Greenhouse growers and horticultural research stations move picked fruit out of long crop rows by hand trolley, and staff spend much of the day walking. They need a self-driving, battery-powered wheeled carrier that follows the row with a load of cartons, turns at the end of it and comes back. It must also take other equipment on its deck and supply it with power. It runs on soil, matting and concrete, in damp air with dust and splashes.

It is sold from a catalogue to customers without a robot technician, so a stopped machine must be easy to push away, and worn or failed parts must be reachable with ordinary tools.

The maker has its own general workshop. It can call on the usual outside trades for casting, moulding, machining, sheet work, extrusion, printing, finishing and circuit boards, and on catalogue suppliers.

| Need | Target or limit |
|---|---|
| Yearly volume | 100 |
| Payload | 150 kg |
| Usual load | nine stacking cartons, each 556 x 325 x 133 mm |
| Length, width | at most 1600 x 1000 mm |
| Load surface above ground | at most 650 mm |
| Overall height | at most 1400 mm |
| Mass, unloaded | at most 230 kg |
| Ground clearance | at least 100 mm |
| Turning, loaded, on dry concrete | within a 1.8 m circle |
| Top speed | at least 1 m/s |
| Running time per charge | 16 h |
| Ramp | 10 %; must hold there without power |
| Protection | IP54, up to 40 °C |
| Supply voltage | below 60 V DC |
| Power for equipment on deck | 300 W, off after an emergency stop |
| Satellite antenna | 150 mm diameter, 5/8-11 UNC thread, clear view above the load; withstands a 200 N sideways pull |
| Emergency stop | within reach at both ends |
| Contact with a person at either end | stops before anything rigid touches, over the full width |

## Design

**The turn decides the wheels**

The 1.8 m turning circle is the hardest limit, so I start there. With a steered axle, a 615 mm wheelbase and 45 degrees of mean steering, the outer front wheel alone runs on a circle of about 2.3 m. Two driven wheels with castors would turn tightly, but castors dig into soil and take weight off the driven pair. I choose four driven wheels, fixed in direction, and steer by running the two sides at different speeds. The machine then turns about its middle.

That costs torque, because every tyre is dragged sideways. I size for 350 kg all up, or 858 N a wheel. With a track of 742 mm, the share of the grip that each wheel must drive against is 307.5/482 = 0.64. The torque is 858 x 0.64 x 0.24 m = 131 N m at a grip of 1.0, and 92 N m at 0.7. A 10 % ramp needs only about 20 N m a wheel, so the turn sizes the drives.

A 48 V, 600 W motor gives 1.91 N m at 3000 rpm. Through 25:1 and a 38/15 chain stage, 63.3:1 in all, at 85 % efficiency, that is 102 N m at 47 rpm. Ordinary ground is inside the rating. Dry concrete at full grip draws on the 150 N m peak, for short turns only.

I leave out suspension. On uneven ground a diagonal pair may then carry everything, 175 kg a wheel. The 5.00-10 tractor tyres are rated at 200 kg, and their air is the only springing.

**Four drives in a 490 mm hull**

Cartons 556 mm long need supports close to their ends, and the tyres' inner faces stand 614 mm apart. I make the hull 490 mm wide and hang a 50 mm rail on each side, 590 mm over both. That leaves 12 mm to each tyre.

A motor in the wheel would sit out in the mud with its brake, encoder and cables. A gear motor in line with the axle also fails: with gearbox, motor, brake and encoder it is 255 mm long, behind a bearing housing that reaches 91 mm inward. Two of these need 692 mm, and the hull is 490 mm wide. So each gear motor lies across the hull 168 mm from its axle, on a line leaning 25 degrees from upright. The right side is the left turned half round, which puts the two motor axes 142 mm apart along the hull, and they pass each other.

An 08B roller chain joins motor and axle. At 150 N m it pulls 150/0.0769 = 1.95 kN, against the gearbox's 2 kN radial limit. This is why the drivers cap the torque there. The 50 N left must also take the slack run's tension and jerks, which are still to be worked out; the cap may have to come down toward the 134 N m of a loaded turn. The chain has sintered bushes and needs no oiling.

The chain pull must not bend the sheet wall. A 6 mm doubler, four turned pillars and a 3 mm tie plate form a welded frame that holds both ends of the bearing housing and the motor plate. I bore both seats after welding, in one set-up, so the hull itself needs no machining. Standing loaded, the overhung wheel puts 858 N x 0.126 m = 108 N m into the wall, and in the shaft's worst case below about 530 N m. The doubler therefore runs from floor to rim, and a rail stud passes through it.

The shaft runs in two 6206 bearings 70 mm apart. Its worst section is the keyed 25 mm hub seat. With half the loaded weight on one wheel and that wheel dragged sideways, bending is about 340 N m, or roughly 270 MPa. Tempered 42CrMo4 yields at 650 MPa or more and carries that as a single load; fatigue at the keyway and shoulders isn't shown. The outer bearing then sees (1.72 kN x 0.202 m + 0.32 kN m)/0.070 m = 9.5 kN. With the chain's full pull in the worst direction, each bearing comes to a little over 10 kN, only just under its static rating of about 11 kN. A double-lip seal sits behind a turning mud shield.

**Hull, deck and mast**

An open frame of profiles would need a separate box for every unit, so I use one welded tub. Walls, floor, doublers and tie plates are S355, and the end plates and inner sheets are S235. At 100 machines a year, laser cutting and bending suit these pieces, since press tools would hardly be used. The ends slope up at 35 degrees from the floor. Turned and milled pieces come from bar, rails, strips and the soft edges' beams from sawn 6063 profile, and the camera housings are printed in PA12.

Two slotted strips carry the cartons at 550 mm, with 33 mm of bearing under each carton end. Cross bars stand 990 mm apart, for three cartons that take 977 mm. Nothing but friction holds the cartons sideways, so rough ground needs a strap to the slots.

The mast is a 50 x 2 mm tube in a recess, standing on a spigot and held by a clamp 692 mm below the antenna's foot. A 200 N pull there gives 138 N m, or 40 MPa in the tube. The antenna's foot is 250 mm above the top of the cartons.

**Energy, control and cables**

A 51.2 V, 70 Ah pack holds 3584 Wh, and I end its charging at 56 V. Sixteen hours at a mean of 195 W takes 3120 Wh. Brakes, computer, lamps and sensors draw about 105 W of this before converter losses, so less than 90 W is left for driving. That suits shuttling with long waits, not steady travel.

The pack stands in the middle between two bulkheads. Drivers, converters, switchgear and computer sit on 6 mm aluminium plates that pass their heat into the hull, so there is no fan. Between the two ends, most power cables run low along the right wall and most signal cables along the left, through grommets in the bulkheads. No cable crosses a turning joint.

Spring-applied brakes of 2 N m hold 127 N m at each wheel. A sprung key releases them from a standby battery for as long as it is held turned, so a dead machine can be pushed. Equipment on deck has a 10 A outlet with its own contactor, which drops out on a stop.

**What the soft edges can and cannot do**

A stop from creep, at 0.28 m/s, takes an estimated 29 mm. A pressure-sensitive edge straight on the end plate would cover 490 mm of the 870 mm width, leave the lid's outer corners and the tyres unguarded, and lead the antenna by only 10 mm. So each edge is 870 mm long and sits on a 30 mm slotted beam, which carries it past the hull's sides and 40 mm ahead of the antenna. That still covers a stop only from creep. At full speed the machine depends on a camera seeing a clear path. When the clear signal stops, the safety relay enforces the slowdown, but the cameras themselves are not safety rated. A safety-rated laser scanner at each end must give that signal instead; its place, its fields and its draw on the battery are to be worked out.

**Assembly and service**

The drive frames are welded first, then the hull, which is powder coated. Clips and the bench-built electronics plates follow. Each axle goes in from outside as a cartridge. Then come the fittings and harness, and after them the gear motors, lowered from above, with a screw to tension each chain. Battery, rails, lid, stop buttons, mast and wheels finish the build. For service, the lid opens the whole hull once the two cross bars are off, and a hatch at the panel end reaches the fuse board.

**Check against the brief**

- Payload and cartons: nine cartons fit, and 150 kg is met by calculation in tyres and strips: half of it in the middle of a strip's 200 mm span gives 736 N x 0.2 m/4 = 37 N m, or about 32 MPa, where 6063-T6 yields at 170 MPa. Shafts and bearings stay open: the shafts' fatigue must be worked out, and the bearings pass by under a tenth at an assumed grip, so either may have to grow. The welds round the doublers are to be tested in loaded turns.
- Length and width: met, 1506 mm over the soft edges and 870 mm over the tyres.
- Load surface: met, 550 mm, with cross bars up to 580 mm.
- Overall height: met, 1261 mm.
- Mass: 207 kg by my sum of the pieces, inside 230 kg; to be weighed. Loaded, that is 2 % above the 350 kg I size for. A diagonal pair then carries 179 kg a wheel, and a turn at full grip takes 134 N m, both still inside what tyres and drives can give.
- Ground clearance: met on round tyres, 120 mm under the floor and 113 mm under its rubber drains. Loaded tyres may flatten by 13 mm before the drains reach the limit; to be tested.
- Turning: to be tested. The corners of the soft edges sweep 1.74 m, which on a level floor leaves 30 mm all round if the machine turns exactly about its middle; its drift in loaded turns is not known yet. Turning loaded at full grip uses peak torque; its duration is to be tested. Where the floor is so uneven that a diagonal pair carries everything, each of the two would need about 270 N m, and the machine stalls. That is the price of having no suspension. I ask the buyer whether the concrete at the row ends can be that uneven; if so, the turning places must be levelled, because drive frames welded into both walls leave no room for a rocking axle.
- Speed: met, 1.19 m/s.
- Running time: 16 h at 195 W with nothing drawing power on deck; to be tested on real rows. The two scanners must together draw less than 3584/16 - 195 = 29 W. With 300 W drawn there all the time it falls to 3584/495 = 7 h, and a pack that has lost over 13 % of its capacity misses 16 h even at 195 W. I ask the buyer how long the machine drives and what the deck draws in a day; the pack must be enlarged to suit.
- Ramp: met by calculation, about 20 N m needed and 127 N m held at each wheel.
- IP54 and 40 °C: to be tested.
- Voltage: met by two settings. A pack charged to its full 58.4 V would need the chopper at 60 V, and the drive bus would reach the limit while braking with the pack full or cut off. So charging ends at 56 V, or 3.5 V for each of the 16 cells, which are then nearly full. The chopper is set to 58 V, 2 V from either side; its spread is to be tested.
- Deck power: met, since 300 W at a low pack voltage of 44 V is 6.8 A on a 10 A fuse.
- Antenna: thread and view met; the 200 N pull is met in the tube by calculation, with the clamp's set screw on the thin tube and the welded foot to be tested.
- Emergency stops: met, one button at each end, its head 644 mm above the ground. In the end plate it would sit at 469 mm, where one has to bend for it; 600 mm is the lowest height that ISO 13850 recommends. So each button has a box on the end of a deck strip, clear of the lid, and its lead plugs into the end plate. The two boxes leave 1140 mm of the deck's length free.
- Pushing a stopped machine away: to be tested straight ahead, missed when it must be turned. One hand must hold the key, both stop buttons must be out, and the wheels drag the motors round through 63.3:1. It rolls only straight: slewing it empty at a grip of 0.7 takes 207 x 9.81 x 0.7 x 0.3075 m = 437 N m, or 580 N at its end. A device for that, such as a jack on castors, must be worked out.
- Service: hexagon keys and spanners fit most fastenings, but each motor driver lies under a gear motor, which must come out first; access is to be tried.
- Yearly volume: the processes suit 100 a year; shop hours are not costed.
- Contact over the full width: missed at speed. From creep the edges cover all 870 mm, and the estimated stop of 29 mm leaves 11 mm before the antenna; to be tested, with knocks on the beams' ends, which stand 190 mm out from the hull's sides. Above creep the machine relies on cameras that are not safety rated. Narrow rows and trained staff don't excuse this: the scanners must be worked out. Over the edge an end camera sees the floor only from 0.85 m ahead of it, so their fields must also cover a foot that steps in nearer. In a turn the beams' bare ends swing sideways, where no soft edge covers them, so the fields must take in the whole turning circle too.

The model that follows doesn't have the scanners or the device for turning a stopped machine yet. I hold its release until they are in, and until they, the edges, the stop buttons and the settings of charger and chopper are tested and the open sums for shafts, bearings and gearbox are done; levelling the row ends and the battery's size wait for the buyer's answers.

design.py (build123d, millimetres) builds the pieces and their assembly, and ends with product, the parts list, where each made piece names the folder of its shop programs. Its other words: bodies: what moves as one, the first standing still; joins: how the copies of a body hold; joints: a tree, each at 0 in the pose drawn; couples: gears, screws, belts and cables; rolls: how it runs on the floor; cables: drawn only; order: each copy with the way it comes from, and how far; show: about six seconds of the product at work; along: threaded on before the wire is fixed; carries: the load of its use; yearly: how many are made in a year; spec: the ratings, loads, sizes and flows of such a product; drives: what moves each axis; tools: tool points with their payload; tolerances: datums, sizes and fits that matter, by piece. Part 1 of 5:

FILE: design.py
"""Four-wheel skid-steer greenhouse carrier. X runs from the mast end to the panel end, Z is up, the left side is -Y."""

import math

from build123d import *


# Axes
WHEELBASE, TRACK, AXLE_Z = 615, 742, 240
AXLES = (-WHEELBASE / 2, WHEELBASE / 2)

# Hull; outside sizes
HULL_X, HULL_Y, HULL_TOP, FLOOR_Z = 660, 245, 540, 120
WALL_T, SHEET_T = 2.5, 2
KNEE_Z, SLOPE = 252, 35
INNER_X, INNER_Y, INNER_Z = HULL_X - SHEET_T, HULL_Y - WALL_T, FLOOR_Z + SHEET_T
SLOPE_L = (KNEE_Z - FLOOR_Z) / math.sin(math.radians(SLOPE))
FLOOR_X = INNER_X - SLOPE_L * math.cos(math.radians(SLOPE))
RIM_W = 28  # flange round the hull's top
END_Z = 250  # lower edge of the end plates
RECESS_Y, RECESS_Z, RECESS_DEEP = 152, 342, 54
RECESS_X = HULL_X - RECESS_DEEP
SEAM_GAP = 0.3
EDGE_BREAK = 0.3  # on the cut edges of walls, end plates, lid and profiles that a hand meets
BULKHEAD_X, BULKHEAD_FLANGE = 150, 24
TRUNK_Y, TRUNK_Z, GROMMET_HOLE = 220, INNER_Z + 22, 35  # cable runs along both walls
CLIP_X, CLIP_FOOT, CLIP_T = 215, 30, 2
LOW_BOLT, HIGH_BOLT = (440, TRUNK_Z + CLIP_FOOT), (520, 325)  # toward both ends of each wall; they hold cable clips
WALL_BOLTS = [(end * x, z) for x, z in (LOW_BOLT, HIGH_BOLT) for end in (-1, 1)]
RISER_X, RISER_FOOT, RISER_KNEE, NEAR_RISER_X = HIGH_BOLT[0] - CLIP_FOOT, 464, 235, 178  # where cables leave these runs
CROSS_Z = {-1: 362, 1: 394}  # where they cross the hull, from the left and from the right
RESISTOR_Z, RESISTOR_HOLES = 408, (120, 40)  # four screws in the left wall
SIDE_COVER_Z, SIDE_OPENING = 317, (102, 26)  # in the right wall
VENT_D, VENT_AT, BUZZER_AT = 12, (185, 185), (185, -185)  # membrane vent and buzzer in the slope
DRAIN_D, DRAIN_X, LIMBER_R = 12, 448, 8  # a drain at the foot of each slope, and a notch under each bulkhead

# Lid, rails and cross bars
LID_X, LID_Y, LID_T, LID_LIP, LID_EAR_X = 690, 300, 3, 20, 663
GASKET_T, GASKET_GAP = 3, 2  # foam, free and squeezed
LID_Z = HULL_TOP + GASKET_GAP
LID_SCREW_IN = 16  # from the hull's outer faces
LID_SIDE_SCREWS = [(210 * k, side * (HULL_Y - LID_SCREW_IN)) for side in (-1, 1) for k in range(-3, 4)]
LID_END_SCREWS = [(LID_SCREW_IN - RECESS_X, 0), (HULL_X - LID_SCREW_IN, 0)]
LID_SCREWS = LID_SIDE_SCREWS + LID_END_SCREWS
SEAL_SPACER = {4: 8, 5: 10}  # rings in the gaskets that the screws draw down on, by thread
RAIL, RAIL_Z, RAIL_SLOT, RAIL_LIP, RAIL_DEEP = 50, 502, 10, 4.5, 15
RAIL_Y = HULL_Y + RAIL / 2
RAIL_STUDS = [-560, AXLES[0], 0, AXLES[1], 560]  # those over the axles also pass through the doublers
RAIL_STUD_L, STUD_SEAT, STUD_SEAT_D = 35, 2, 8.2  # their tips stand in holes in the slot's floor
SPACER_T, SPACER_W = 8, 24
SPACERS = [-550 + 200 * k for k in range(6)]
STRIP_H, STRIP_SLOT, STRIP_LIP, STRIP_DEEP = 15, 8, 3, 10
DECK_Z = RAIL_Z + RAIL / 2 + SPACER_T + STRIP_H
BAR, BAR_X, BAR_LIP, BAR_DEEP = 30, 510, 2.2, 9
PROFILE_CORNER = 2  # of strips and cross bars
CORE_D, CAP_THREAD = 6.8, 20  # bore along the profiles, the core size of M8
STRIP_COUNTERBORE, STRIP_COUNTERSINK, BAR_COUNTERBORE = 15, 14, 11  # the cross bars' nuts slide over the strips' screws
GUSSET_Y, GUSSET_Z, GUSSET_R = 185, 520, 35
CAP_T, CAP_COUNTERSINK = 6, 18.1  # the caps' screws lie flush

# End plates; places are (to the right, height) as seen from outside
STOP_AT, LEAD_HOLE = (200, 469), 8  # the emergency stop's lead plugs in there
STOP_X, STOP_BOX, STOP_ASIDE = 612, (54, 68, 60), 10  # the button's box, on the end of a deck strip and clear of the lid
STOP_FOOT, STOP_HOLES = (84, 48, 7), 68
STOP_GLAND, STOP_PLUG = (36, 12), (24, 18)  # where the lead leaves the box, and where it enters the angled plug
BUMPER_Z, BUMPER_H, BUMPER_OUT, CARRIER_T = 267, 32, 63, 10
EDGE_WALL, CARRIER_CORNER = 3.5, 0.5
BUMPER_SCREWS, BUMPER_LEAD, CARRIER_WEB, EDGE_SLEEVE = (-200, 0, 200), 150, 2, 8
BUMPER_Y, CARRIER_SCREWS = 435, (-400, 400)  # a beam carries the edge as far out as the tyres; these hold the carrier's ends to it
HATCH_W, HATCH_H, HATCH_Z, HATCH_LAP = 304, 128, 400, 19
HATCH_SCREWS = [(x, y) for x in (-142, 0, 142) for y in (-55, 55)]
POD_Y, POD_Z, POD_W, POD_H, POD_OUT, POD_FACE = 187, 388, 66, 110, 26, 24
POD_SCREWS = [(-20, -44), (-20, 44)]
BEZEL_W, BEZEL_H, BEZEL_T, BEZEL_Z, BEZEL_SCREW = 146, 50, 5, 310, 65  # one at each end, for the camera that looks along the path
LENS_SLOT = (78, 14)
PANE, PANE_T, PANE_PLAY = (82, 18), 1.5, 0.6  # closes the slot
CAMERA_L, CAMERA_W, CAMERA_T, CAMERA_HOLES, CAMERA_EAR = 78, 18, 14, 86, 2
SOCKETS = {"charge": (-104, 482), "attachment": (-35, 482), "data": (32, 482)}
SOCKET_FLANGE, SOCKET_HOLES, SOCKET_CUT = (48, 72), (36, 60), (26, 44)
SWITCH_PLATE, SWITCH_PLATE_AT = (164, 70), (-18, 383)
SWITCH_PLATE_SCREWS = [(x, y) for x in (-76, 0, 76) for y in (-29, 29)]
ISOLATOR_AT, ISOLATOR_W, ISOLATOR_HOLES = (21, 383), 64, 48
RESET_AT, RELEASE_AT, BUTTON_HOLE = (-56, 383), (-119, 385), 22.3
LAMP_Y, LAMP_S, LAMP_BEZEL, LAMP_HOLES, LAMP_CUT = 188, 98, (156, 82), (140, 66), (116, 56)
LAMP_POCKET, LAMP_WELL, LAMP_WELL_AT = (108, 50), (64, 44), -18
LAMP_GASKET, SOCKET_GASKET, FLAT_T, FLAT_GAP = (131, 75), (41, 53), 2, 1.4  # foam in a recess of the flange, free and squeezed

# Mast
MAST_X, MAST_Y, MAST_D, MAST_T, MAST_TOP = -638, -112, 50, 2, 1115
CLAMP_W, CLAMP_H, CLAMP_FRONT, CLAMP_SCREW = 76, 22, 36, 31
MAST_OUT, CLAMP_PLAY = -MAST_X - RECESS_X, 1  # the play takes the raw tube's size and ovality, and its coat
CLAMP_BACK = MAST_OUT + CLAMP_PLAY / 2  # the set screw presses the mast against the back of the bore
CLAMP_Z, COLLAR_Z, MAST_LEAD_Z = 507, 810, 650
SPIGOT_D, SPIGOT_H, SPIGOT_PILOT, SPIGOT_BORE, SPIGOT_ROOF = 45.2, 30, 34, 29, 4  # it shuts the hull off from the mast
MAST_FOOT_D, MAST_FOOT_H = 58, 5  # the spigot's collar, on which the mast stands
SMA_D, SMA_HOLE, SMA_AT = 6.35, 6.5, [(-8, 0), (8, 0)]  # 1/4-36 UNS, with room for a spanner above and a slotted socket below
SMA_TAIL = 14  # the crimp on its lead
AERIAL_HOLE, AERIAL_Z, AERIAL_SOCKET, WEEP_D = 16, 1065, (44, 14), 4  # the hole lets an SMA plug pass beside the other lead
BACKING, BACKING_AT = (86, 52), (110, 510)  # welded behind the clamp
MOUNT_H, MOUNT_SCREW_Z = 40, -12
MOUNT_THREAD, BEACON_LEAD, BEACON_WAY = 13, 15, 6
BEACON_D, BEACON_H, ANTENNA_D, ANTENNA_BASE_H, ANTENNA_DOME_H = 45, 44, 150, 36, 26
ANTENNA_THREAD, ANTENNA_PITCH, ANTENNA_THREAD_L = 15.875, 25.4 / 11, 18  # 5/8-11 UNC

# Wheel: tyre 5.00-10 on a two-part rim 3.00-10
TYRE_R, TYRE_W, LUG_H, LUGS = 240, 128, 14, 12
BEAD_R, RIM_R, RIM_INSIDE, RIM_T = 127, 137, 76, 2.5
BEAD_GRIP = 2.6
RIM_BOLT_R, VALVE_Z = 97, 21
VALVE_ANGLES = (96, 312, 24, 180)
HUB_D, HUB_T, HUB_BOSS, HUB_PILOT, HUB_BOLT_R = 140, 10, 50, 60, 55

# Axle; z runs outward from the wall's outer face, x toward the motor
WHEEL_MID = TRACK / 2 - HULL_Y
HUB_FROM, HUB_TO, HUB_BORE = 112, 158, 25
SHAFT_D, SEAL_D, SHAFT_BODY, SHAFT_FROM, SHAFT_TO = 30, 40, 34, -135, 187
BEARING_D, BEARING_W, INNER_BEARING, OUTER_BEARING = 62, 16, -84, -14  # 6206
SEAT_D = SHAFT_D + 0.01  # the middle of k6
SPROCKET_PLAY, HUB_PLAY, SHIELD_PLAY = 0.04, 0.03, 0.05
SEAL_BORE, SEAL_W, SEAL_Z, SHIELD_Z = 68, 7, 6, 18
LEAD_IN_D, LEAD_IN_L = 36.5, 4.5  # the cone that opens the seal's lips, DIN 3760
HOUSING_FROM, HOUSING_TO, HOUSING_D, HOUSING_SPIGOT, HOUSING_PLAY = -91, 16, 76, 80, 0.06
FLANGE_D, FLANGE_T, FLANGE_BOLT_R = 135, 10, 55
CIRCLIP_D, CIRCLIP_T, CIRCLIP_SLOT = 65, 2, 2.15  # DIN 472
ORING_Z, ORING_ROOT, ORING_SLOT, ORING_LEAD_IN = -6.2, 76.8, 2.7, 1.5
DOUBLER_T, DOUBLER_FOOT, SLEEVE_D, END_WASHER_D = 6, 130, 38, 42
DOUBLER_HEAD = (-22, 70)  # its top edge, along the wall from the axle
KEY_W, KEY_H, KEY_DEEP, KEY_OVER = 8, 7, 4, 3.3  # DIN 6885
SPROCKET_KEY, HUB_KEY = (-116, 32), (135, 40)  # middle and length

# Chain stage and gear motor
CHAIN_PITCH, CHAIN_LINKS, ROLLER_D, TOOTH_W = 12.7, 54, 8.51, 7.2  # 08B-1
WHEEL_TEETH, MOTOR_TEETH, GEAR_RATIO = 38, 15, 25
CHAIN_Z, CHAIN_LEAN = -102, 25
WHEEL_SPROCKET_L, MOTOR_SPROCKET_L, SPROCKET_HUB = 38, 28, 55
PILLAR_D, PILLAR_PILOT, PILLAR_TIP, PILLAR_X, PILLAR_Y = 18, 12, 16, 26, 62
FRAME_Y, TIE_Z, TIE_T, TIE_RING = 75, -84, 3, 50  # doubler, pillars and tie plate are welded to a frame
PLATE_Z, PLATE_T, PLATE_SLOT, PLATE_X = -125, 10, 8, 43
TENSION_Y, TENSION_GAP, TENSION_THREAD, TAB_W = 26, 8, 19, 36
GUARD_PLAY, GUARD_SIDES, GUARD_DEEP, GUARD_EAR, GUARD_SCREWS = 10, 6, 30, 8, [(105, -68), (105, 68)]
GEARBOX_D, GEARBOX_L, GEARBOX_PILOT, GEARBOX_BOLT_R, GEARBOX_SHAFT = 80, 92, 60, 35, 20
MOTOR_L, MOTOR_PILOT, MOTOR_BOLT_R, MOTOR_SHAFT, MOTOR_FLANGE = 102, 70, 45, 14, 8
BRAKE_D, BRAKE_L, BRAKE_BOLT_R, BRAKE_BORE = 76, 37, 33, 10
ENCODER_PLATE_T, ENCODER_BORE, ENCODER_SCREWS = 6, 8, [(27.7, -14), (27.7, 14)]

# Battery and electronics
PACK = (240, 380, 290)
PAD, PAD_T, PAD_CORNER = (210, 32), 8, 3
PAD_UNDER, PAD_OVER = 5.5, 6  # as squeezed
TRAY_H, TRAY_PLAY = 25, 3
PACK_Z = INNER_Z + SHEET_T + PAD_UNDER
PACK_TOP = PACK_Z + PACK[2]
BULKHEAD_TOP = PACK_TOP + PAD_OVER
PACK_CLAMP_Y, PACK_CLAMP_W, PACK_CLAMP_H, PACK_CLAMP_BOLT = 150, 40, 18, 136
PLUS_AT, MINUS_AT, CHARGE_AT, BMS_AT = (-80, 30), (-80, 90), (-80, -40), (80, -90)
MOUNT_T = 6  # aluminium plates that spread the heat into the hull
STUD_D, STUD_L, STUD_CLEAR = 6, 18, 7.5  # flush studs, pressed into the floor
DRIVE_PLATE, DRIVE_PLATE_X, DRIVE_STUDS = (260, 210), 295, (236, 186)
END_PLATE, END_PLATE_S, END_STUDS = (216, 276), 115, (192, 252)
# Units on these plates: middle, and pitch of their screws
DRIVER_AT, DRIVER_HOLES = (-45, 0), (126, 126)
CONVERTER_AT, CONVERTER_HOLES = (78, 0), (50, 118)
CONTACTOR_AT, CONTACTOR_HOLES = (-50, -55), (0, 68)
BUSBAR_AT, BUSBAR_HOLES = (45, -55), (0, 110)
FEED_FUSE_AT, FEED_FUSE_HOLES = (-70, 58), (0, 70)
OUTLET_AT, OUTLET_HOLES = (-25, 58), (0, 70)
STANDBY_AT, STANDBY_HOLES = (44, 70), (60, 100)
COMPUTER_AT, COMPUTER_HOLES = (34, 70), (80, 116)
RECEIVER_AT, MODEM_AT, RADIO_HOLES = (-39, 58), (-84, 58), (0, 84)
RELAY_AT, RELAY_HOLES = (71, -56), (0, 104)
CONTROLLER_AT, CONTROLLER, CONTROLLER_HOLES = (-30, -62), (130, 100), (120, 90)
BOARD_T, BOARD_CORNER, STANDOFF_H, FOOT_T = 1.6, 3, 10, 3
# The fuse board stands upright behind the hatch
FUSE_BOARD, FUSE_BOARD_HOLES, BRACKET_DEEP, BRACKET_TOP = (110, 80), (100, 70), 58, 68
FUSE_X, FUSE_PEG = 8, 2.4  # the fuse holders' place, and the hole for each one's peg
POST_D, POST_L = 4.2, 8  # self-clinching standoffs
RESISTOR = (150, 60, 20)
# Plugs and studs, on each unit's top
PLUG = (14, 10, 10)
DRIVER_H, CONVERTER_H, COMPUTER_H, RADIO_H, RELAY_H, CONTACTOR_H, BUSBAR_H = 32, 36, 52, 24, 50, 66, 22
FEED_FUSE_H, OUTLET_H, STANDBY_H = 26, 40, 44
DRIVER_PORTS = {"outer phases": (55, -14), "inner phases": (0, 14), "outer hall": (55, 14), "inner hall": (0, -14), "outer encoder": (55, 42), "inner encoder": (0, -42),
                "plus": (-55, 45), "minus": (-55, 27), "key": (-55, 9), "torque off": (-55, -9), "can in": (-55, -27), "can out": (-55, -45), "resistor": (-28, 45),
                "speed": (-36, -45)}
CONVERTER_PORTS = {"in": (0, -40), "out": (0, 40)}
COMPUTER_PORTS = {"supply": (-38, -40), "can": (-19, -40), "path clear": (0, -40), "left camera": (19, -40), "panel camera": (38, -40),
                  "receiver": (-38, 40), "modem": (-19, 40), "mast camera": (0, 40), "attachment": (19, 40), "right camera": (38, 40)}
RADIO_PORTS = {"data": (0, 22), "aerial": (0, -22)}
RELAY_PORTS = {"controller": (-20, -35), "panel stop": (0, -35), "panel edge": (20, -35), "mast stop": (-20, -21), "mast edge": (0, -21), "reset": (20, -21),
               "charger": (-20, -7), "release": (0, -7), "mast driver": (20, -7), "mast speed": (-20, 7), "contactor": (0, 7), "attachment": (20, 7),
               "panel speed": (-20, 21), "resistor": (20, 21), "panel driver": (-20, 35), "path clear": (0, 35)}
CONTACTOR_PORTS = {"in": (13, 0), "out": (-13, 0), "coil": (0, 18)}
BUSBAR_PORTS = {"battery": (0, 36), "charge": (0, 18), "fuse board": (0, 0), "mast driver": (0, -18), "panel driver": (0, -36)}
FEED_FUSE_PORTS = {"in": (0, -18), "out": (0, 18)}
OUTLET_PORTS = {"in": (0, -18), "coil": (0, 0), "out": (0, 18)}
STANDBY_PORTS = {"in": (-22, 0), "out": (22, 0)}
FUSE_PORTS = {"in": (-39, 0), "24 V": (44, -22.5), "12 V": (44, -7.5), "attachment": (44, 7.5), "keys": (44, 22.5)}
CONTROLLER_PORTS = {"brake 1": (-45, -43), "brake 2": (-32, -43), "brake 3": (-19, -43), "brake 4": (-6, -43), "lamp 1": (7, -43), "lamp 2": (20, -43), "beacon": (33, -43), "buzzer": (46, -43),
                    "release": (-45, -31), "supply": (-42, 43), "relay": (-20, 43), "drivers": (22, 43), "computer": (42, 43)}

CARTON, CARTON_T, CARTON_PITCH = (325, 556, 133), 4, 326

CLEAR = {3: 3.4, 4: 4.5, 5: 5.5, 6: 6.6, 8: 9, 10: 11}
CLINCH_HOLE = {4: 5.4, 5: 6.4, 6: 8.7}
PITCH = {3: 0.5, 4: 0.7, 5: 0.8, 6: 1, 8: 1.25, 10: 1.5}
UP, DOWN = (Align.CENTER, Align.CENTER, Align.MIN), (Align.CENTER, Align.CENTER, Align.MAX)


def polar(r, angle):
    return r * math.cos(math.radians(angle)), r * math.sin(math.radians(angle))


def ring(r, count, start=0):
    return [polar(r, start + 360 * k / count) for k in range(count)]


def grid(pitch, at=(0, 0)):
    """The corners of a rectangle, or the ends of a line."""
    return [(at[0] + x, at[1] + y) for x in sorted({-pitch[0] / 2, pitch[0] / 2}) for y in sorted({-pitch[1] / 2, pitch[1] / 2})]


def shifted(points, by):
    return [(x + by[0], y + by[1]) for x, y in points]


def turned(points, angle):
    return [tuple(Vector(*p).rotate(Axis.Z, angle))[:2] for p in points]


def pitch_r(teeth):
    return CHAIN_PITCH / 2 / math.sin(math.pi / teeth)


def chain_centres():
    """The distance between the sprockets at which the chain closes, and the slant of its runs."""
    centres = CHAIN_PITCH * CHAIN_LINKS / 4
    for _ in range(8):
        slant = math.asin((pitch_r(WHEEL_TEETH) - pitch_r(MOTOR_TEETH)) / centres)
        wraps = WHEEL_TEETH * (0.5 + slant / math.pi) + MOTOR_TEETH * (0.5 - slant / math.pi)
        centres = (CHAIN_LINKS - wraps) * CHAIN_PITCH / 2 / math.cos(slant)
    return centres, math.degrees(slant)


CENTRES, CHAIN_SLANT = chain_centres()
PILLARS = grid((2 * PILLAR_X, 2 * PILLAR_Y), (CENTRES, 0))
FLANGE_BOLTS, HUB_BOLTS, RIM_BOLTS = ring(FLANGE_BOLT_R, 4, 45), ring(HUB_BOLT_R, 4, 45), ring(RIM_BOLT_R, 6, 30)


# ---------------------------------------------------------------- shared features


def flange(at, out, side, width, t, leg, angle=90):
    """A flange bent from a blank's edge at an inside radius of one thickness. at: the edge's middle on the inside face;
    out: the way off the blank; side: the way it folds; leg: its straight length."""
    def spot(r, a, on=0):
        return Vector(0, t) + Vector(on, -r).rotate(Axis.Z, a)

    with BuildPart() as part:
        with BuildSketch(Plane(at, x_dir=out, z_dir=Vector(out).cross(Vector(side)))):
            with BuildLine():
                for r in (t, 2 * t):
                    ThreePointArc(spot(r, 0), spot(r, angle / 2), spot(r, angle))
                Polyline(spot(t, angle), spot(t, angle, leg), spot(2 * t, angle, leg), spot(2 * t, angle))
                Line(spot(t, 0), spot(2 * t, 0))
            make_face()
        extrude(amount=width / 2, both=True)
    return part.part


def holes(points, d):
    """Round holes, to be taken from a sketch."""
    with BuildSketch() as sketch:
        with Locations(*points):
            Circle(d / 2)
    return sketch.sketch


def bores(points, d, z0, z1):
    """Upright round bars, to be taken from a part."""
    with BuildPart() as part:
        with Locations(*[(x, y, z0) for x, y in points]):
            Cylinder(d / 2, z1 - z0, align=UP)
    return part.part


def revolved(*points):
    """A body turned about Z from its half section (r, z)."""
    with BuildPart() as part:
        with BuildSketch(Plane.XZ):
            with BuildLine():
                Polyline(*points, close=True)
            make_face()
        revolve(axis=Axis.Z)
    return part.part


def slope_plane(end):
    """The inner face of the floor's slope at that end: x runs up it from the bend, z into the hull."""
    along, up = polar(1, SLOPE), polar(1, SLOPE + 90)
    return Plane((end * (FLOOR_X + SHEET_T * up[0]), 0, FLOOR_Z + SHEET_T * up[1]), x_dir=(end * along[0], 0, along[1]), z_dir=(end * up[0], 0, up[1]))


# ---------------------------------------------------------------- hull weldment; upright sheets have their outer face on z = 0 and y up
# The seams are welded tight and the bend reliefs filled; the beads aren't drawn


def side_wall():
    top = HULL_TOP - 2 * WALL_T
    with BuildPart() as wall:
        with BuildSketch():
            Polygon((-FLOOR_X, FLOOR_Z), (FLOOR_X, FLOOR_Z), (INNER_X, KNEE_Z), (INNER_X, top), (-INNER_X, top), (-INNER_X, KNEE_Z), align=None)
            for x in AXLES:
                add(holes([(x, AXLE_Z)], HOUSING_SPIGOT + 3), mode=Mode.SUBTRACT)
                add(holes(shifted(turned(FLANGE_BOLTS, 90 - CHAIN_LEAN), (x, AXLE_Z)), CLEAR[10] + 1), mode=Mode.SUBTRACT)
            add(holes([(x, RAIL_Z) for x in RAIL_STUDS], CLEAR[8]), mode=Mode.SUBTRACT)
            add(holes(WALL_BOLTS, CLEAR[6]), mode=Mode.SUBTRACT)
        extrude(amount=-WALL_T)
        add(flange((0, top, -WALL_T), (0, 1, 0), (0, 0, -1), 2 * INNER_X, WALL_T, RIM_W - 2 * WALL_T))
        with BuildSketch(Plane.XZ.offset(-HULL_TOP)):
            add(holes([(x, y - HULL_Y) for x, y in LID_SIDE_SCREWS if y > 0], CLINCH_HOLE[5]))
        extrude(amount=WALL_T, mode=Mode.SUBTRACT)
    return wall.part


def make_left_side_wall():
    with BuildPart() as wall:
        add(side_wall())
        add(bores(grid(RESISTOR_HOLES, (0, RESISTOR_Z)), CLEAR[4] + 0.3, -WALL_T, 0), mode=Mode.SUBTRACT)
    return wall.part


def make_right_side_wall():
    with BuildPart() as wall:
        add(side_wall())
        with BuildSketch():
            with Locations((0, SIDE_COVER_Z)):
                RectangleRounded(*SIDE_OPENING, 3)
            add(holes(grid((2 * BEZEL_SCREW, 0), (0, SIDE_COVER_Z)), CLINCH_HOLE[4]))
        extrude(amount=-WALL_T, mode=Mode.SUBTRACT)
    return wall.part


def make_floor_pan():
    setback = 2 * SHEET_T * math.tan(math.radians(SLOPE / 2))
    with BuildPart() as floor:
        with Locations((0, 0, FLOOR_Z)):
            Box(2 * (FLOOR_X - setback), 2 * INNER_Y, SHEET_T, align=UP)
        for end in (-1, 1):
            add(flange((end * (FLOOR_X - setback), 0, INNER_Z), (end, 0, 0), (0, 0, 1), 2 * INNER_Y, SHEET_T, SLOPE_L - setback, SLOPE))
        with BuildSketch(Plane.XY.offset(INNER_Z)):
            add(holes([p for end in (-1, 1) for p in grid(DRIVE_STUDS, (end * DRIVE_PLATE_X, 0))], STUD_D))
            add(holes(grid((2 * CLIP_X, 2 * (TRUNK_Y - CLIP_FOOT))), STUD_D))
            add(holes(grid((2 * DRAIN_X, 0)), DRAIN_D))
        with BuildSketch(slope_plane(-1), slope_plane(1)):
            add(holes(grid(END_STUDS, (END_PLATE_S, 0)), STUD_D))
        with BuildSketch(slope_plane(-1)):
            for y in (-LAMP_Y, LAMP_Y):
                with Locations((LAMP_S, y)):
                    RectangleRounded(LAMP_CUT[0] + 1, LAMP_CUT[1] + 1, 4)
                add(holes(grid(LAMP_HOLES, (LAMP_S, y)), CLINCH_HOLE[4]))
        with BuildSketch(slope_plane(1)):
            add(holes([VENT_AT], VENT_D + 0.3))
            add(holes([BUZZER_AT], BUTTON_HOLE))
        extrude(amount=-SHEET_T, mode=Mode.SUBTRACT)
    return floor.part


def end_plate_blank():
    """What both end plates share: the outline with its bend reliefs, and the holes for the stop button's socket, camera and bumper."""
    rim = HULL_Y - RIM_W - 0.5
    with BuildSketch() as blank:
        with Locations((0, (END_Z + HULL_TOP) / 2)):
            RectangleRounded(2 * HULL_Y, HULL_TOP - END_Z, 2)
        with Locations((0, HULL_TOP)):
            Rectangle(2 * rim, 4 * SHEET_T, mode=Mode.SUBTRACT)
            with GridLocations(2 * rim + SHEET_T + 0.5, 0, 2, 1):
                SlotOverall(8 * SHEET_T, SHEET_T + 0.5, rotation=90, mode=Mode.SUBTRACT)
        add(holes([STOP_AT], BUTTON_HOLE), mode=Mode.SUBTRACT)
        with Locations((0, BEZEL_Z)):
            RectangleRounded(CAMERA_HOLES + 16, CAMERA_W + 8, 3, mode=Mode.SUBTRACT)
        add(holes(grid((2 * BEZEL_SCREW, 0), (0, BEZEL_Z)), CLINCH_HOLE[4]), mode=Mode.SUBTRACT)
        add(holes([(x, BUMPER_Z) for x in BUMPER_SCREWS], CLINCH_HOLE[5]), mode=Mode.SUBTRACT)
        add(holes([(BUMPER_LEAD, BUMPER_Z)], LEAD_HOLE), mode=Mode.SUBTRACT)
    return blank.sketch, rim


def make_panel_end_plate():
    blank, rim = end_plate_blank()
    with BuildPart() as plate:
        with BuildSketch():
            add(blank)
            with Locations((0, HATCH_Z)):
                RectangleRounded(HATCH_W - 2 * HATCH_LAP, HATCH_H - 2 * HATCH_LAP, 8, mode=Mode.SUBTRACT)
            add(holes(shifted(HATCH_SCREWS, (0, HATCH_Z)), CLINCH_HOLE[4]), mode=Mode.SUBTRACT)
            for side in (-1, 1):
                with Locations((side * (POD_Y + 8), POD_Z)):
                    RectangleRounded(36, POD_H - 12, 3, mode=Mode.SUBTRACT)
                add(holes([(side * (POD_Y + x), POD_Z + y) for x, y in POD_SCREWS], CLEAR[4]), mode=Mode.SUBTRACT)
        extrude(amount=-SHEET_T)
        add(flange((0, HULL_TOP - 2 * SHEET_T, -SHEET_T), (0, 1, 0), (0, 0, -1), 2 * rim, SHEET_T, RIM_W - 2 * SHEET_T))
        with BuildSketch(Plane.XZ.offset(-HULL_TOP)):
            add(holes([(0, -LID_SCREW_IN)], CLINCH_HOLE[5]))
        extrude(amount=SHEET_T, mode=Mode.SUBTRACT)
    return plate.part


def make_mast_end_plate():
    blank, rim = end_plate_blank()
    with BuildPart() as plate:
        with BuildSketch():
            add(blank)
            with Locations((0, HULL_TOP)):
                RectangleRounded(2 * RECESS_Y, 2 * (HULL_TOP - RECESS_Z), 1, mode=Mode.SUBTRACT)
        extrude(amount=-SHEET_T)
        for side in (-1, 1):
            add(flange((side * (rim + RECESS_Y) / 2, HULL_TOP - 2 * SHEET_T, -SHEET_T), (0, 1, 0), (0, 0, -1), rim - RECESS_Y, SHEET_T, RECESS_DEEP + RIM_W - 2 * SHEET_T))
    return plate.part


MAST_SCREWS = grid((2 * CLAMP_SCREW, 0), (-MAST_Y, CLAMP_Z))


def recess_clinch_nuts():
    return [p for at in SOCKETS.values() for p in grid(SOCKET_HOLES, at)] + shifted(SWITCH_PLATE_SCREWS, SWITCH_PLATE_AT)


def make_recess():
    half, low, top, leg = RECESS_Y - SHEET_T, RECESS_Z + SHEET_T, HULL_TOP - 2 * SHEET_T, RECESS_DEEP - 2 * SHEET_T
    with BuildPart() as recess:
        with BuildSketch():
            with Locations((0, (low + top) / 2)):
                Rectangle(2 * half, top - low)
            add(holes(grid((2 * half, top - low), (0, (low + top) / 2)), SHEET_T + 1), mode=Mode.SUBTRACT)  # corner reliefs
            with Locations(*SOCKETS.values()):
                RectangleRounded(SOCKET_CUT[0] + 1, SOCKET_CUT[1] + 1, 3, mode=Mode.SUBTRACT)
            with Locations(ISOLATOR_AT):
                RectangleRounded(ISOLATOR_W - 4, ISOLATOR_W - 4, 3, mode=Mode.SUBTRACT)
            add(holes([RESET_AT], 34), mode=Mode.SUBTRACT)
            add(holes([RELEASE_AT], BUTTON_HOLE), mode=Mode.SUBTRACT)
            add(holes(recess_clinch_nuts(), CLINCH_HOLE[4]), mode=Mode.SUBTRACT)
            add(holes(MAST_SCREWS, CLEAR[6]), mode=Mode.SUBTRACT)
        extrude(amount=-SHEET_T)
        for side in (-1, 1):
            add(flange((side * half, (low + top) / 2, 0), (side, 0, 0), (0, 0, 1), top - low - SHEET_T - 1, SHEET_T, leg))
        add(flange((0, low, 0), (0, -1, 0), (0, 0, 1), 2 * half - SHEET_T - 1, SHEET_T, leg))
        foot, head = RECESS_Z + SEAM_GAP, HULL_TOP - SHEET_T - SEAM_GAP  # the legs are wider than their bends, so that the corners close for welding
        with BuildSketch(Plane.YZ.offset(RECESS_Y), Plane.YZ.offset(-RECESS_Y - SHEET_T)):
            Polygon((foot, SHEET_T), (head, SHEET_T), (head, leg), (head - SHEET_T, leg + SHEET_T), (foot, leg + SHEET_T), align=None)
        with BuildSketch(Plane.XZ.offset(-RECESS_Z)):
            with Locations((0, SHEET_T + leg / 2)):
                Rectangle(2 * (RECESS_Y - SEAM_GAP), leg)
        extrude(amount=SHEET_T)
        add(flange((0, top, -SHEET_T), (0, 1, 0), (0, 0, -1), 2 * half - SHEET_T - 1, SHEET_T, RIM_W - 2 * SHEET_T))
        with BuildSketch(Plane.XZ.offset(-RECESS_Z)):
            add(holes([(-MAST_Y, MAST_OUT)], SPIGOT_PILOT + 0.3))
        with BuildSketch(Plane.XZ.offset(-HULL_TOP)):
            add(holes([(0, -LID_SCREW_IN)], CLINCH_HOLE[5]))
        extrude(amount=SHEET_T, mode=Mode.SUBTRACT)
    return recess.part


def make_clamp_backing():
    with BuildPart() as backing:
        with BuildSketch():
            with Locations(BACKING_AT):
                RectangleRounded(*BACKING, 5)
            add(holes(MAST_SCREWS, CLEAR[6] + 0.4), mode=Mode.SUBTRACT)
        extrude(amount=-DOUBLER_T)
    return backing.part


def make_bulkhead():
    top = BULKHEAD_TOP - 2 * SHEET_T
    with BuildPart() as bulkhead:
        with BuildSketch():
            with Locations((0, (INNER_Z + top) / 2)):
                Rectangle(2 * INNER_Y, top - INNER_Z)
            with Locations(*grid((210, 0), (0, 290))):
                RectangleRounded(170, 180, 30, mode=Mode.SUBTRACT)  # lightening windows
            add(holes(grid((2 * TRUNK_Y, 0), (0, TRUNK_Z)), GROMMET_HOLE), mode=Mode.SUBTRACT)
            add(holes([(0, INNER_Z)], 2 * LIMBER_R), mode=Mode.SUBTRACT)
        extrude(amount=-SHEET_T)
        add(flange((0, top, -SHEET_T), (0, 1, 0), (0, 0, -1), 2 * INNER_Y, SHEET_T, BULKHEAD_FLANGE - 2 * SHEET_T))
        with BuildSketch(Plane.XZ.offset(-BULKHEAD_TOP)):
            add(holes(grid((2 * PACK_CLAMP_Y, 0), (0, PACK_CLAMP_BOLT - BULKHEAD_X)), CLINCH_HOLE[6]))
        extrude(amount=SHEET_T, mode=Mode.SUBTRACT)
    return bulkhead.part


def make_battery_tray():
    x, y = PACK[0] / 2 + TRAY_PLAY - SHEET_T, PACK[1] / 2 + TRAY_PLAY - SHEET_T
    with BuildPart() as tray:
        with BuildSketch():
            Rectangle(2 * x, 2 * y)
            RectangleRounded(PACK[0] - 70, PACK[1] - 160, 20, mode=Mode.SUBTRACT)  # the seam to the floor runs round this window
        extrude(amount=SHEET_T)
        for side in (-1, 1):
            add(flange((side * x, 0, SHEET_T), (side, 0, 0), (0, 0, 1), 2 * y - 20, SHEET_T, TRAY_H - 2 * SHEET_T))
            add(flange((0, side * y, SHEET_T), (0, side, 0), (0, 0, 1), 2 * x - 20, SHEET_T, TRAY_H - 2 * SHEET_T))
    return tray.part


def make_fuse_bracket():
    """Hangs from the end plate over the hatch; the origin lies on its face, behind the hatch's middle."""
    top, low = BRACKET_TOP - 2 * SHEET_T, -FUSE_BOARD[1] / 2 - 2
    with BuildPart() as bracket:
        with BuildSketch() as outline:
            with Locations((0, (top + low) / 2)):
                Rectangle(FUSE_BOARD[0] + 4, top - low)
            fillet(outline.vertices().group_by(Axis.Y)[0], 4)
            RectangleRounded(FUSE_BOARD[0] - 30, FUSE_BOARD[1] - 24, 8, mode=Mode.SUBTRACT)
            add(holes(grid(FUSE_BOARD_HOLES), POST_D), mode=Mode.SUBTRACT)
        extrude(amount=-SHEET_T)
        add(flange((0, top, 0), (0, 1, 0), (0, 0, 1), FUSE_BOARD[0] + 4, SHEET_T, BRACKET_DEEP - 2 * SHEET_T))
    return bracket.part


# The drive frame closes the chain's pull between the motor's pillars and both ends of the bearing housing. It is welded on the bench, the
# pillars' tips are faced, both bores are cut square to them in one set-up, and it is welded into the hull on a mandrel.
# The doubler spans from floor to rim and is bolted to the rail, so these take the overhung wheel's moment, and the wall's sheet doesn't bend.


def make_axle_doubler():
    top, bore, lead = CENTRES + PILLAR_X + FRAME_Y - PILLAR_Y, HOUSING_SPIGOT / 2, ORING_LEAD_IN * math.tan(math.radians(30))
    (back, front), rim = DOUBLER_HEAD, HULL_TOP - 2 * WALL_T - AXLE_Z
    *head, stud = turned([(front, rim), (back, rim), (back, 0), (0, RAIL_Z - AXLE_Z)], CHAIN_LEAN - 90)
    with BuildPart() as doubler:
        with BuildSketch() as outline:
            Polygon((0, -FRAME_Y), (top, -FRAME_Y), *head, align=None)
            for corner, radius in (((top, -FRAME_Y), 25), (head[0], 12), (head[1], 12)):
                fillet(outline.vertices().sort_by_distance((*corner, 0))[0], radius)
            Rectangle(CENTRES, 2 * FRAME_Y, align=(Align.MIN, Align.CENTER))
            Circle(FRAME_Y)
            Rectangle(DOUBLER_FOOT, AXLE_Z - INNER_Z, align=(Align.CENTER, Align.MAX), rotation=CHAIN_LEAN - 90)  # stands on the floor
            with Locations((CENTRES - 34, 0)):
                RectangleRounded(112, 90, 20, mode=Mode.SUBTRACT)
            Circle(bore, mode=Mode.SUBTRACT)
            add(holes(FLANGE_BOLTS, CLEAR[10]), mode=Mode.SUBTRACT)
            add(holes(PILLARS, PILLAR_PILOT + 0.3), mode=Mode.SUBTRACT)
            add(holes([stud], CLEAR[8]), mode=Mode.SUBTRACT)
        extrude(amount=-DOUBLER_T)
        add(revolved((0, 0), (bore + lead, 0), (bore, -ORING_LEAD_IN), (0, -ORING_LEAD_IN)), mode=Mode.SUBTRACT)  # leads the O-ring in
    return doubler.part


TAB_X, TENSION_Z = CENTRES + PLATE_X + TENSION_GAP, PLATE_Z + PLATE_T / 2


def make_tie_plate():
    bend, knee, tab_hole = TAB_X - TIE_T, GUARD_SCREWS[0][0] - 12, TENSION_Z - TIE_Z
    with BuildPart() as plate:
        with BuildSketch() as outline:
            Polygon((0, -TIE_RING), (knee, -FRAME_Y), (bend - 4, -FRAME_Y), (bend - 4, FRAME_Y), (knee, FRAME_Y), (0, TIE_RING), align=None)
            fillet(outline.vertices().group_by(Axis.X)[-1], 16)
            Circle(TIE_RING)
            with Locations((bend, TENSION_Y)):
                Rectangle(10, TAB_W, align=(Align.MAX, Align.CENTER))
            with Locations((CENTRES - 40, 0)):
                RectangleRounded(138, 92, 28, mode=Mode.SUBTRACT)  # the pinion's hub runs in this window
            Circle(HOUSING_D / 2, mode=Mode.SUBTRACT)
            add(holes(PILLARS, PILLAR_TIP + 0.3), mode=Mode.SUBTRACT)
            add(holes(GUARD_SCREWS, 4), mode=Mode.SUBTRACT)  # M4
        extrude(amount=-TIE_T)
        add(flange((bend, TENSION_Y, -TIE_T), (1, 0, 0), (0, 0, -1), TAB_W, TIE_T, 9 - tab_hole - 2 * TIE_T))  # the tension screw's tab
        with Locations(Location((TAB_X, TENSION_Y, tab_hole), (0, 90, 0))):
            Cylinder(CLEAR[5] / 2 + 0.25, TIE_T, align=UP, mode=Mode.SUBTRACT)
    return plate.part


PILLAR_L = -PLATE_Z - PLATE_T - WALL_T - DOUBLER_T
PILLAR_STEP, PILLAR_THREAD = -TIE_Z - WALL_T - DOUBLER_T, 18


def make_motor_pillar():
    r, p, t = PILLAR_D / 2, PILLAR_PILOT / 2, PILLAR_TIP / 2
    with BuildPart() as pillar:
        add(revolved((0, -5), (p - 0.5, -5), (p, -4.5), (p, 0), (r, 0), (r, PILLAR_STEP), (t, PILLAR_STEP), (t, PILLAR_L - 0.5), (t - 0.5, PILLAR_L), (0, PILLAR_L)))
        add(bores([(0, 0)], 8, PILLAR_L - PILLAR_THREAD, PILLAR_L), mode=Mode.SUBTRACT)  # M8
        add(bores([(0, 0)], 6.8, PILLAR_L - PILLAR_THREAD - 4, PILLAR_L), mode=Mode.SUBTRACT)
    return pillar.part


def make_mast_spigot():
    r, p, b, foot = SPIGOT_D / 2, SPIGOT_PILOT / 2, SPIGOT_BORE / 2, MAST_FOOT_D / 2
    with BuildPart() as spigot:
        add(revolved((b, -7), (p - 0.5, -7), (p, -6.5), (p, 0), (foot, 0), (foot, MAST_FOOT_H - 1), (foot - 1, MAST_FOOT_H), (r, MAST_FOOT_H),
                     (r, SPIGOT_H - 2), (r - 2, SPIGOT_H), (0, SPIGOT_H), (0, SPIGOT_H - SPIGOT_ROOF), (b, SPIGOT_H - SPIGOT_ROOF)))
        add(bores(SMA_AT, SMA_HOLE, 0, SPIGOT_H), mode=Mode.SUBTRACT)
    return spigot.part


# ---------------------------------------------------------------- lid, rails and covers


def make_deck_lid():
    x, y, notch, leg = LID_X - 2 * LID_T, LID_Y - 2 * LID_T, RECESS_X + 1 - LID_T, LID_LIP - 2 * LID_T
    back = LID_T + 1  # the notch's lip stops short of its corners
    with BuildPart() as lid:
        with BuildSketch():
            Rectangle(2 * x, 2 * HULL_Y - 2)
            with GridLocations(x + LID_EAR_X, 0, 2, 1):
                Rectangle(x - LID_EAR_X, 2 * y)
            with Locations((-x, 0)):
                Rectangle(2 * (x - notch), 2 * RECESS_Y, mode=Mode.SUBTRACT)
            with Locations(*grid((0, 2 * RECESS_Y - back), (-notch, 0))):
                SlotOverall(3 * back, back, mode=Mode.SUBTRACT)  # bend reliefs
            add(holes(LID_SCREWS, CLEAR[6]), mode=Mode.SUBTRACT)
        extrude(amount=LID_T)
        add(flange((x, 0, 0), (1, 0, 0), (0, 0, -1), 2 * y, LID_T, leg))
        add(flange((-notch, 0, 0), (-1, 0, 0), (0, 0, -1), 2 * (RECESS_Y - back), LID_T, leg))
        for side in (-1, 1):
            add(flange((-x, side * (y + RECESS_Y) / 2, 0), (-1, 0, 0), (0, 0, -1), y - RECESS_Y, LID_T, leg))
            for end in (-1, 1):
                add(flange((end * (x + LID_EAR_X) / 2, side * y, 0), (0, side, 0), (0, 0, -1), x - LID_EAR_X, LID_T, leg))
        with BuildSketch(Plane.XY.offset(-LID_T)):  # the lips are wider than their bends, so that the outer corners close
            for end, side in grid((2, 2)):
                with Locations((end * (LID_X - LID_T / 2), side * (y + LID_T))):
                    Rectangle(LID_T, 2 * LID_T)
                with Locations((end * (x + (LID_T - SEAM_GAP) / 2), side * (LID_Y - LID_T / 2))):
                    Rectangle(LID_T - SEAM_GAP, LID_T)
        extrude(amount=-leg)
    return lid.part


def make_lid_gasket():
    x, y, notch = HULL_X - 5, HULL_Y - 6, RECESS_X - 5
    with BuildPart() as gasket:
        with BuildSketch():
            RectangleRounded(2 * x, 2 * y, 3)
            with Locations((-x, 0)):
                RectangleRounded(2 * (x - notch), 2 * RECESS_Y + 4, 3, mode=Mode.SUBTRACT)
            with Locations((RECESS_DEEP / 2, 0)):
                RectangleRounded(HULL_X + RECESS_X - 2 * RIM_W + 2, 2 * (HULL_Y - RIM_W + 1), 3, mode=Mode.SUBTRACT)
            add(holes(LID_SCREWS, SEAL_SPACER[5] - 0.4), mode=Mode.SUBTRACT)
        extrude(amount=GASKET_T)
    return gasket.part


def t_slot(face, slot, lip, deep, wide, root):
    """A T-slot in the face at y = face."""
    half = [(slot / 2, face + 1), (slot / 2, face - lip), (wide / 2, face - lip), (wide / 2, face - deep + (wide - root) / 2), (root / 2, face - deep)]
    with BuildSketch() as sketch:
        Polygon(*[(-x, y) for x, y in half], *half[::-1], align=None)
    return sketch.sketch


def rail_section():
    with BuildSketch() as section:
        RectangleRounded(RAIL, RAIL, 3)
        with PolarLocations(0, 4):
            add(t_slot(RAIL / 2, RAIL_SLOT, RAIL_LIP, RAIL_DEEP, 28, 15), mode=Mode.SUBTRACT)
        with Locations(*grid((39, 39))):
            RectangleRounded(6.5, 6.5, 1, mode=Mode.SUBTRACT)
        Circle(CORE_D / 2, mode=Mode.SUBTRACT)
    return section.sketch


def make_side_rail():
    with BuildPart() as rail:
        with BuildSketch(Plane.YZ):
            add(rail_section())
        extrude(amount=HULL_X, both=True)
        with Locations(*[Location((end * HULL_X, 0, 0), (0, 90, 0)) for end in (-1, 1)]):
            Cylinder(4, 2 * CAP_THREAD, mode=Mode.SUBTRACT)  # M8 for the caps
        with BuildSketch(Plane.XZ.offset(RAIL_DEEP - RAIL / 2)):
            add(holes([(x, 0) for x in RAIL_STUDS], STUD_SEAT_D))  # in the slot that faces the wall
        extrude(amount=STUD_SEAT, mode=Mode.SUBTRACT)
    return rail.part


def strip_section():
    with BuildSketch() as section:
        with Locations((0, STRIP_H / 2)):
            RectangleRounded(RAIL, STRIP_H, PROFILE_CORNER)
            with GridLocations(33.5, 0, 2, 1):
                RectangleRounded(12.5, STRIP_H - 4, 1, mode=Mode.SUBTRACT)
        add(t_slot(STRIP_H, STRIP_SLOT, STRIP_LIP, STRIP_DEEP, 17, 16), mode=Mode.SUBTRACT)
    return section.sketch


def make_deck_strip():
    with BuildPart() as strip:
        with BuildSketch(Plane.YZ):
            add(strip_section())
        extrude(amount=HULL_X, both=True)
        add(bores([(x, 0) for x in SPACERS], STRIP_COUNTERBORE, STRIP_H - STRIP_DEEP, STRIP_H), mode=Mode.SUBTRACT)  # lets the screw's head through the lips
        with Locations(*[(x, 0, STRIP_H - STRIP_DEEP) for x in SPACERS]):
            CounterSinkHole(CLEAR[6] / 2, STRIP_COUNTERSINK / 2, counter_sink_angle=90)
    return strip.part


def bar_section():
    with BuildSketch() as section:
        RectangleRounded(BAR, BAR, PROFILE_CORNER)
        with PolarLocations(0, 4):
            add(t_slot(BAR / 2, STRIP_SLOT, BAR_LIP, BAR_DEEP, 16.5, 9), mode=Mode.SUBTRACT)
        Circle(CORE_D / 2, mode=Mode.SUBTRACT)
    return section.sketch


BAR_SEAT = BAR / 2 - BAR_DEEP


def make_cross_bar():
    with BuildPart() as bar:
        with BuildSketch(Plane.YZ):
            add(bar_section())
        extrude(amount=HULL_Y + RAIL, both=True)
        add(bores(grid((2 * RAIL_Y, 0)), CLEAR[6], -BAR / 2, BAR / 2), mode=Mode.SUBTRACT)
        add(bores(grid((2 * RAIL_Y, 0)), BAR_COUNTERBORE, BAR_SEAT, BAR / 2), mode=Mode.SUBTRACT)
    return bar.part


def make_strip_spacer():
    with BuildPart() as spacer:
        with BuildSketch():
            RectangleRounded(SPACER_W, RAIL, 2)
            Circle(CLEAR[8] / 2, mode=Mode.SUBTRACT)
        extrude(amount=SPACER_T)
    return spacer.part


def make_rail_cap():
    with BuildPart() as cap:
        with BuildSketch():
            RectangleRounded(RAIL - 0.5, RAIL - 0.5, 3)
        extrude(amount=CAP_T)
        with Locations((0, 0, CAP_T)):
            CounterSinkHole(CLEAR[8] / 2, CAP_COUNTERSINK / 2, counter_sink_angle=90)
    return cap.part


def make_left_rail_gusset():
    """The cap at the mast end, which runs on over the end plate's shoulder."""
    half, reach, under = RAIL / 2, GUSSET_Y - RAIL_Y, GUSSET_Z - RAIL_Z
    with BuildPart() as gusset:
        with BuildSketch() as outline:
            Polygon((-half, -half), (half, -half), (half, half), (reach, half), (reach, under), (-half, under), align=None)
            fillet(outline.vertices().sort_by_distance((-half, under, 0))[0], GUSSET_R)
            fillet(outline.vertices().group_by(Axis.X)[-1], 3)
        extrude(amount=CAP_T)
        with Locations((0, 0, CAP_T)):
            CounterSinkHole(CLEAR[8] / 2, CAP_COUNTERSINK / 2, counter_sink_angle=90)
    return gusset.part


def make_right_rail_gusset():
    return mirror(make_left_rail_gusset(), Plane.YZ)


def make_hatch():
    with BuildPart() as hatch:
        with BuildSketch():
            RectangleRounded(HATCH_W, HATCH_H, 8)
            add(holes(HATCH_SCREWS, CLEAR[4] + 0.5), mode=Mode.SUBTRACT)
        extrude(amount=LID_T)
    return hatch.part


def make_hatch_gasket():
    with BuildPart() as gasket:
        with BuildSketch():
            RectangleRounded(HATCH_W - 2, HATCH_H - 2, 7)
            RectangleRounded(HATCH_W - 2 * HATCH_LAP + 2, HATCH_H - 2 * HATCH_LAP + 2, 9, mode=Mode.SUBTRACT)
            add(holes(HATCH_SCREWS, SEAL_SPACER[4] - 0.4), mode=Mode.SUBTRACT)
        extrude(amount=GASKET_T)
    return gasket.part


def make_side_cover():
    """Blanks the opening for a side camera."""
    with BuildPart() as cover:
        with BuildSketch():
            RectangleRounded(BEZEL_W, BEZEL_H, 3)
            add(holes(grid((2 * BEZEL_SCREW, 0)), CLEAR[4] + 0.3), mode=Mode.SUBTRACT)
        extrude(amount=CAP_T)
    return cover.part


def flat_gasket(outside, body):
    with BuildPart() as gasket:
        with BuildSketch():
            RectangleRounded(*outside, 4)
            RectangleRounded(body[0] + 0.4, body[1] + 0.4, 3, mode=Mode.SUBTRACT)
        extrude(amount=FLAT_T)
    return gasket.part


def make_lamp_gasket():
    return flat_gasket(LAMP_GASKET, LAMP_CUT)


def make_socket_gasket():
    return flat_gasket(SOCKET_GASKET, SOCKET_CUT)


def make_switch_plate():
    isolator, reset = [(x - SWITCH_PLATE_AT[0], y - SWITCH_PLATE_AT[1]) for x, y in (ISOLATOR_AT, RESET_AT)]
    with BuildPart() as plate:
        with BuildSketch():
            RectangleRounded(*SWITCH_PLATE, 3)
            add(holes(SWITCH_PLATE_SCREWS, CLEAR[4] + 0.3), mode=Mode.SUBTRACT)
            add(holes(grid((ISOLATOR_HOLES, ISOLATOR_HOLES), isolator), CLEAR[4]), mode=Mode.SUBTRACT)
            add(holes([isolator], 12), mode=Mode.SUBTRACT)
            add(holes([reset], BUTTON_HOLE), mode=Mode.SUBTRACT)
        extrude(amount=SHEET_T)
    return plate.part


def carrier_section():
    """A C-rail that the safety edge's foot snaps into; y points away from the end plate."""
    with BuildSketch() as section:
        with Locations((0, CARRIER_T / 2)):
            RectangleRounded(BUMPER_H - 2, CARRIER_T, CARRIER_CORNER)
        add(t_slot(CARRIER_T, 22, 1.5, CARRIER_T - CARRIER_WEB, 26, 25), mode=Mode.SUBTRACT)
    return section.sketch

def make_bumper_carrier():
    with BuildPart() as carrier:
        with BuildSketch(Plane.YZ):
            add(carrier_section())
        extrude(amount=BUMPER_Y, both=True)
        add(bores([(x, 0) for x in BUMPER_SCREWS + CARRIER_SCREWS], CLEAR[5], 0, CARRIER_T), mode=Mode.SUBTRACT)
        add(bores([(BUMPER_LEAD, 0)], LEAD_HOLE, 0, CARRIER_T), mode=Mode.SUBTRACT)
    return carrier.part


def make_bumper_beam():
    """Stands between end plate and carrier, of the same profile as the cross bars."""
    with BuildPart() as beam:
        with BuildSketch(Plane.YZ):
            add(bar_section())
        extrude(amount=BUMPER_Y, both=True)
        add(bores([(x, 0) for x in BUMPER_SCREWS], CLEAR[5], -BAR / 2, BAR / 2), mode=Mode.SUBTRACT)
        add(bores([(BUMPER_LEAD, 0)], CLEAR[8], -BAR / 2, BAR / 2), mode=Mode.SUBTRACT)
    return beam.part


def make_safety_edge():
    half = BUMPER_H / 2
    with BuildPart() as edge:
        with BuildSketch(Plane.YZ) as section:
            with Locations((0, (CARRIER_T + BUMPER_OUT) / 2)):
                Rectangle(BUMPER_H, BUMPER_OUT - CARRIER_T)
            fillet(section.vertices().group_by(Axis.Y)[-1], half - 4)
            with Locations((0, (CARRIER_T + BUMPER_OUT) / 2)):
                RectangleRounded(BUMPER_H - 2 * EDGE_WALL, BUMPER_OUT - CARRIER_T - 2 * EDGE_WALL, half - 4 - EDGE_WALL, mode=Mode.SUBTRACT)
            foot = [(11, CARRIER_T), (11, CARRIER_T - 1.5), (11.7, CARRIER_T - 1.5), (10.5, CARRIER_T - 4.5)]  # barbed
            Polygon(*[(-x, y) for x, y in foot], *foot[::-1], align=None)
        extrude(amount=BUMPER_Y, both=True)
        add(bores([(BUMPER_LEAD, 0)], LEAD_HOLE + 0.4, -EDGE_SLEEVE - BAR, CARRIER_T))  # the lead's sleeve plugs its hole
    return edge.part


POD_WALL = 3
POD_LENS = Plane((POD_W / 2 - POD_FACE / 2, 0, POD_OUT - POD_FACE / 2), x_dir=(0, 1, 0), z_dir=(1, 0, 1))


def camera_seat():
    """Two bosses for a camera's ears, behind a wall whose inner face is z = 0."""
    with BuildPart() as bosses:
        with Locations(*grid((CAMERA_HOLES + 2, 0))):
            Box(CAMERA_HOLES - CAMERA_L + 1, 9, CAMERA_T - CAMERA_EAR, align=DOWN)
        add(bores(grid((CAMERA_HOLES, 0)), 2.3, -CAMERA_T, -2), mode=Mode.SUBTRACT)
    return bosses.part


def make_camera_pod():
    half = POD_W / 2
    with BuildPart() as pod:
        with BuildSketch(Plane.XZ) as plan:
            Polygon((-half, 0), (half, 0), (half, POD_OUT - POD_FACE), (half - POD_FACE, POD_OUT), (10 - half, POD_OUT), align=None)
            fillet(plan.vertices().group_by(Axis.Y)[-1], 4)
        extrude(amount=POD_H / 2, both=True)
        with BuildSketch(POD_LENS.offset(-POD_WALL)):
            Rectangle(CAMERA_HOLES + 10, CAMERA_W + 2)
        extrude(amount=-2 * POD_OUT, mode=Mode.SUBTRACT)  # the camera goes in from behind
        with BuildSketch(POD_LENS):
            SlotOverall(*LENS_SLOT)
        extrude(amount=-POD_WALL, mode=Mode.SUBTRACT)
        with BuildSketch(POD_LENS):
            SlotOverall(PANE[0] + PANE_PLAY, PANE[1] + PANE_PLAY)
        extrude(amount=-PANE_T, mode=Mode.SUBTRACT)
        add(POD_LENS.offset(-POD_WALL).location * camera_seat())
        with Locations((-17, 0, 0)):
            Box(14, POD_H - 36, POD_OUT - 5, align=UP, mode=Mode.SUBTRACT)  # lightening pocket
        add(bores(POD_SCREWS, 2.8, 0, 14), mode=Mode.SUBTRACT)
    return pod.part


def make_camera_bezel():
    with BuildPart() as bezel:
        with BuildSketch():
            RectangleRounded(BEZEL_W, BEZEL_H, 3)
            SlotOverall(*LENS_SLOT, mode=Mode.SUBTRACT)
            add(holes(grid((2 * BEZEL_SCREW, 0)), CLEAR[4] + 0.3), mode=Mode.SUBTRACT)
        extrude(amount=BEZEL_T)
        chamfer(bezel.faces().sort_by(Axis.Z)[-1].outer_wire().edges(), 1)
        with BuildSketch(Plane.XY.offset(BEZEL_T)):
            SlotOverall(PANE[0] + PANE_PLAY, PANE[1] + PANE_PLAY)
        extrude(amount=-PANE_T, mode=Mode.SUBTRACT)
        add(camera_seat())
    return bezel.part


def make_camera_window():
    with BuildPart() as pane:
        with BuildSketch():
            SlotOverall(*PANE)
        extrude(amount=PANE_T)
    return pane.part


# ---------------------------------------------------------------- mast


MAST_Z = RECESS_Z + MAST_FOOT_H
MAST_L, WEEP_Z = MAST_TOP - MAST_Z, SPIGOT_H - MAST_FOOT_H - 1


def make_mast():
    with BuildPart() as mast:
        Cylinder(MAST_D / 2, MAST_L, align=UP)
        Cylinder(MAST_D / 2 - MAST_T, MAST_L, align=UP, mode=Mode.SUBTRACT)
        with Locations(Location((0, 0, MAST_L + MOUNT_SCREW_Z), (90, 0, 0))):
            Cylinder(CLEAR[5] / 2, 2 * MAST_D, mode=Mode.SUBTRACT)
        for d, z in ((LEAD_HOLE, MAST_LEAD_Z), (AERIAL_HOLE, AERIAL_Z)):  # the beacon's lead and the aerial leads go in here
            with Locations(Location((0, 0, z - MAST_Z), (-90, 0, 0))):
                Cylinder(d / 2, MAST_D, align=UP, mode=Mode.SUBTRACT)
        with Locations(Location((0, 0, WEEP_Z), (0, 90, 0))):
            Cylinder(WEEP_D / 2, MAST_D, align=UP, mode=Mode.SUBTRACT)  # lets out what gathers on the spigot
    return mast.part


def make_mast_grommet(hole, bore):
    """Its lips lie on the tube's wall; y points out of the mast."""
    r, lip = MAST_D / 2, 1.5
    with BuildPart() as grommet:
        with BuildSketch():
            for outer, mode in ((r + lip, Mode.ADD), (r, Mode.SUBTRACT), (r - MAST_T, Mode.ADD), (r - MAST_T - lip, Mode.SUBTRACT)):
                Circle(outer, mode=mode)
        extrude(amount=hole, both=True)
        with Locations(Location((0, 0, 0), (-90, 0, 0))):
            Cylinder(hole / 2 + lip, MAST_D, align=UP, mode=Mode.INTERSECT)
        with Locations(Location((0, r - MAST_T - lip / 2, 0), (-90, 0, 0))):
            Cylinder(hole / 2, MAST_T + lip, align=UP)
        with Locations(Location((0, 0, 0), (-90, 0, 0))):
            Cylinder(bore / 2, MAST_D, align=UP, mode=Mode.SUBTRACT)
    return grommet.part


CLAMP_BORE, CLAMP_THREAD = MAST_D + CLAMP_PLAY, 14
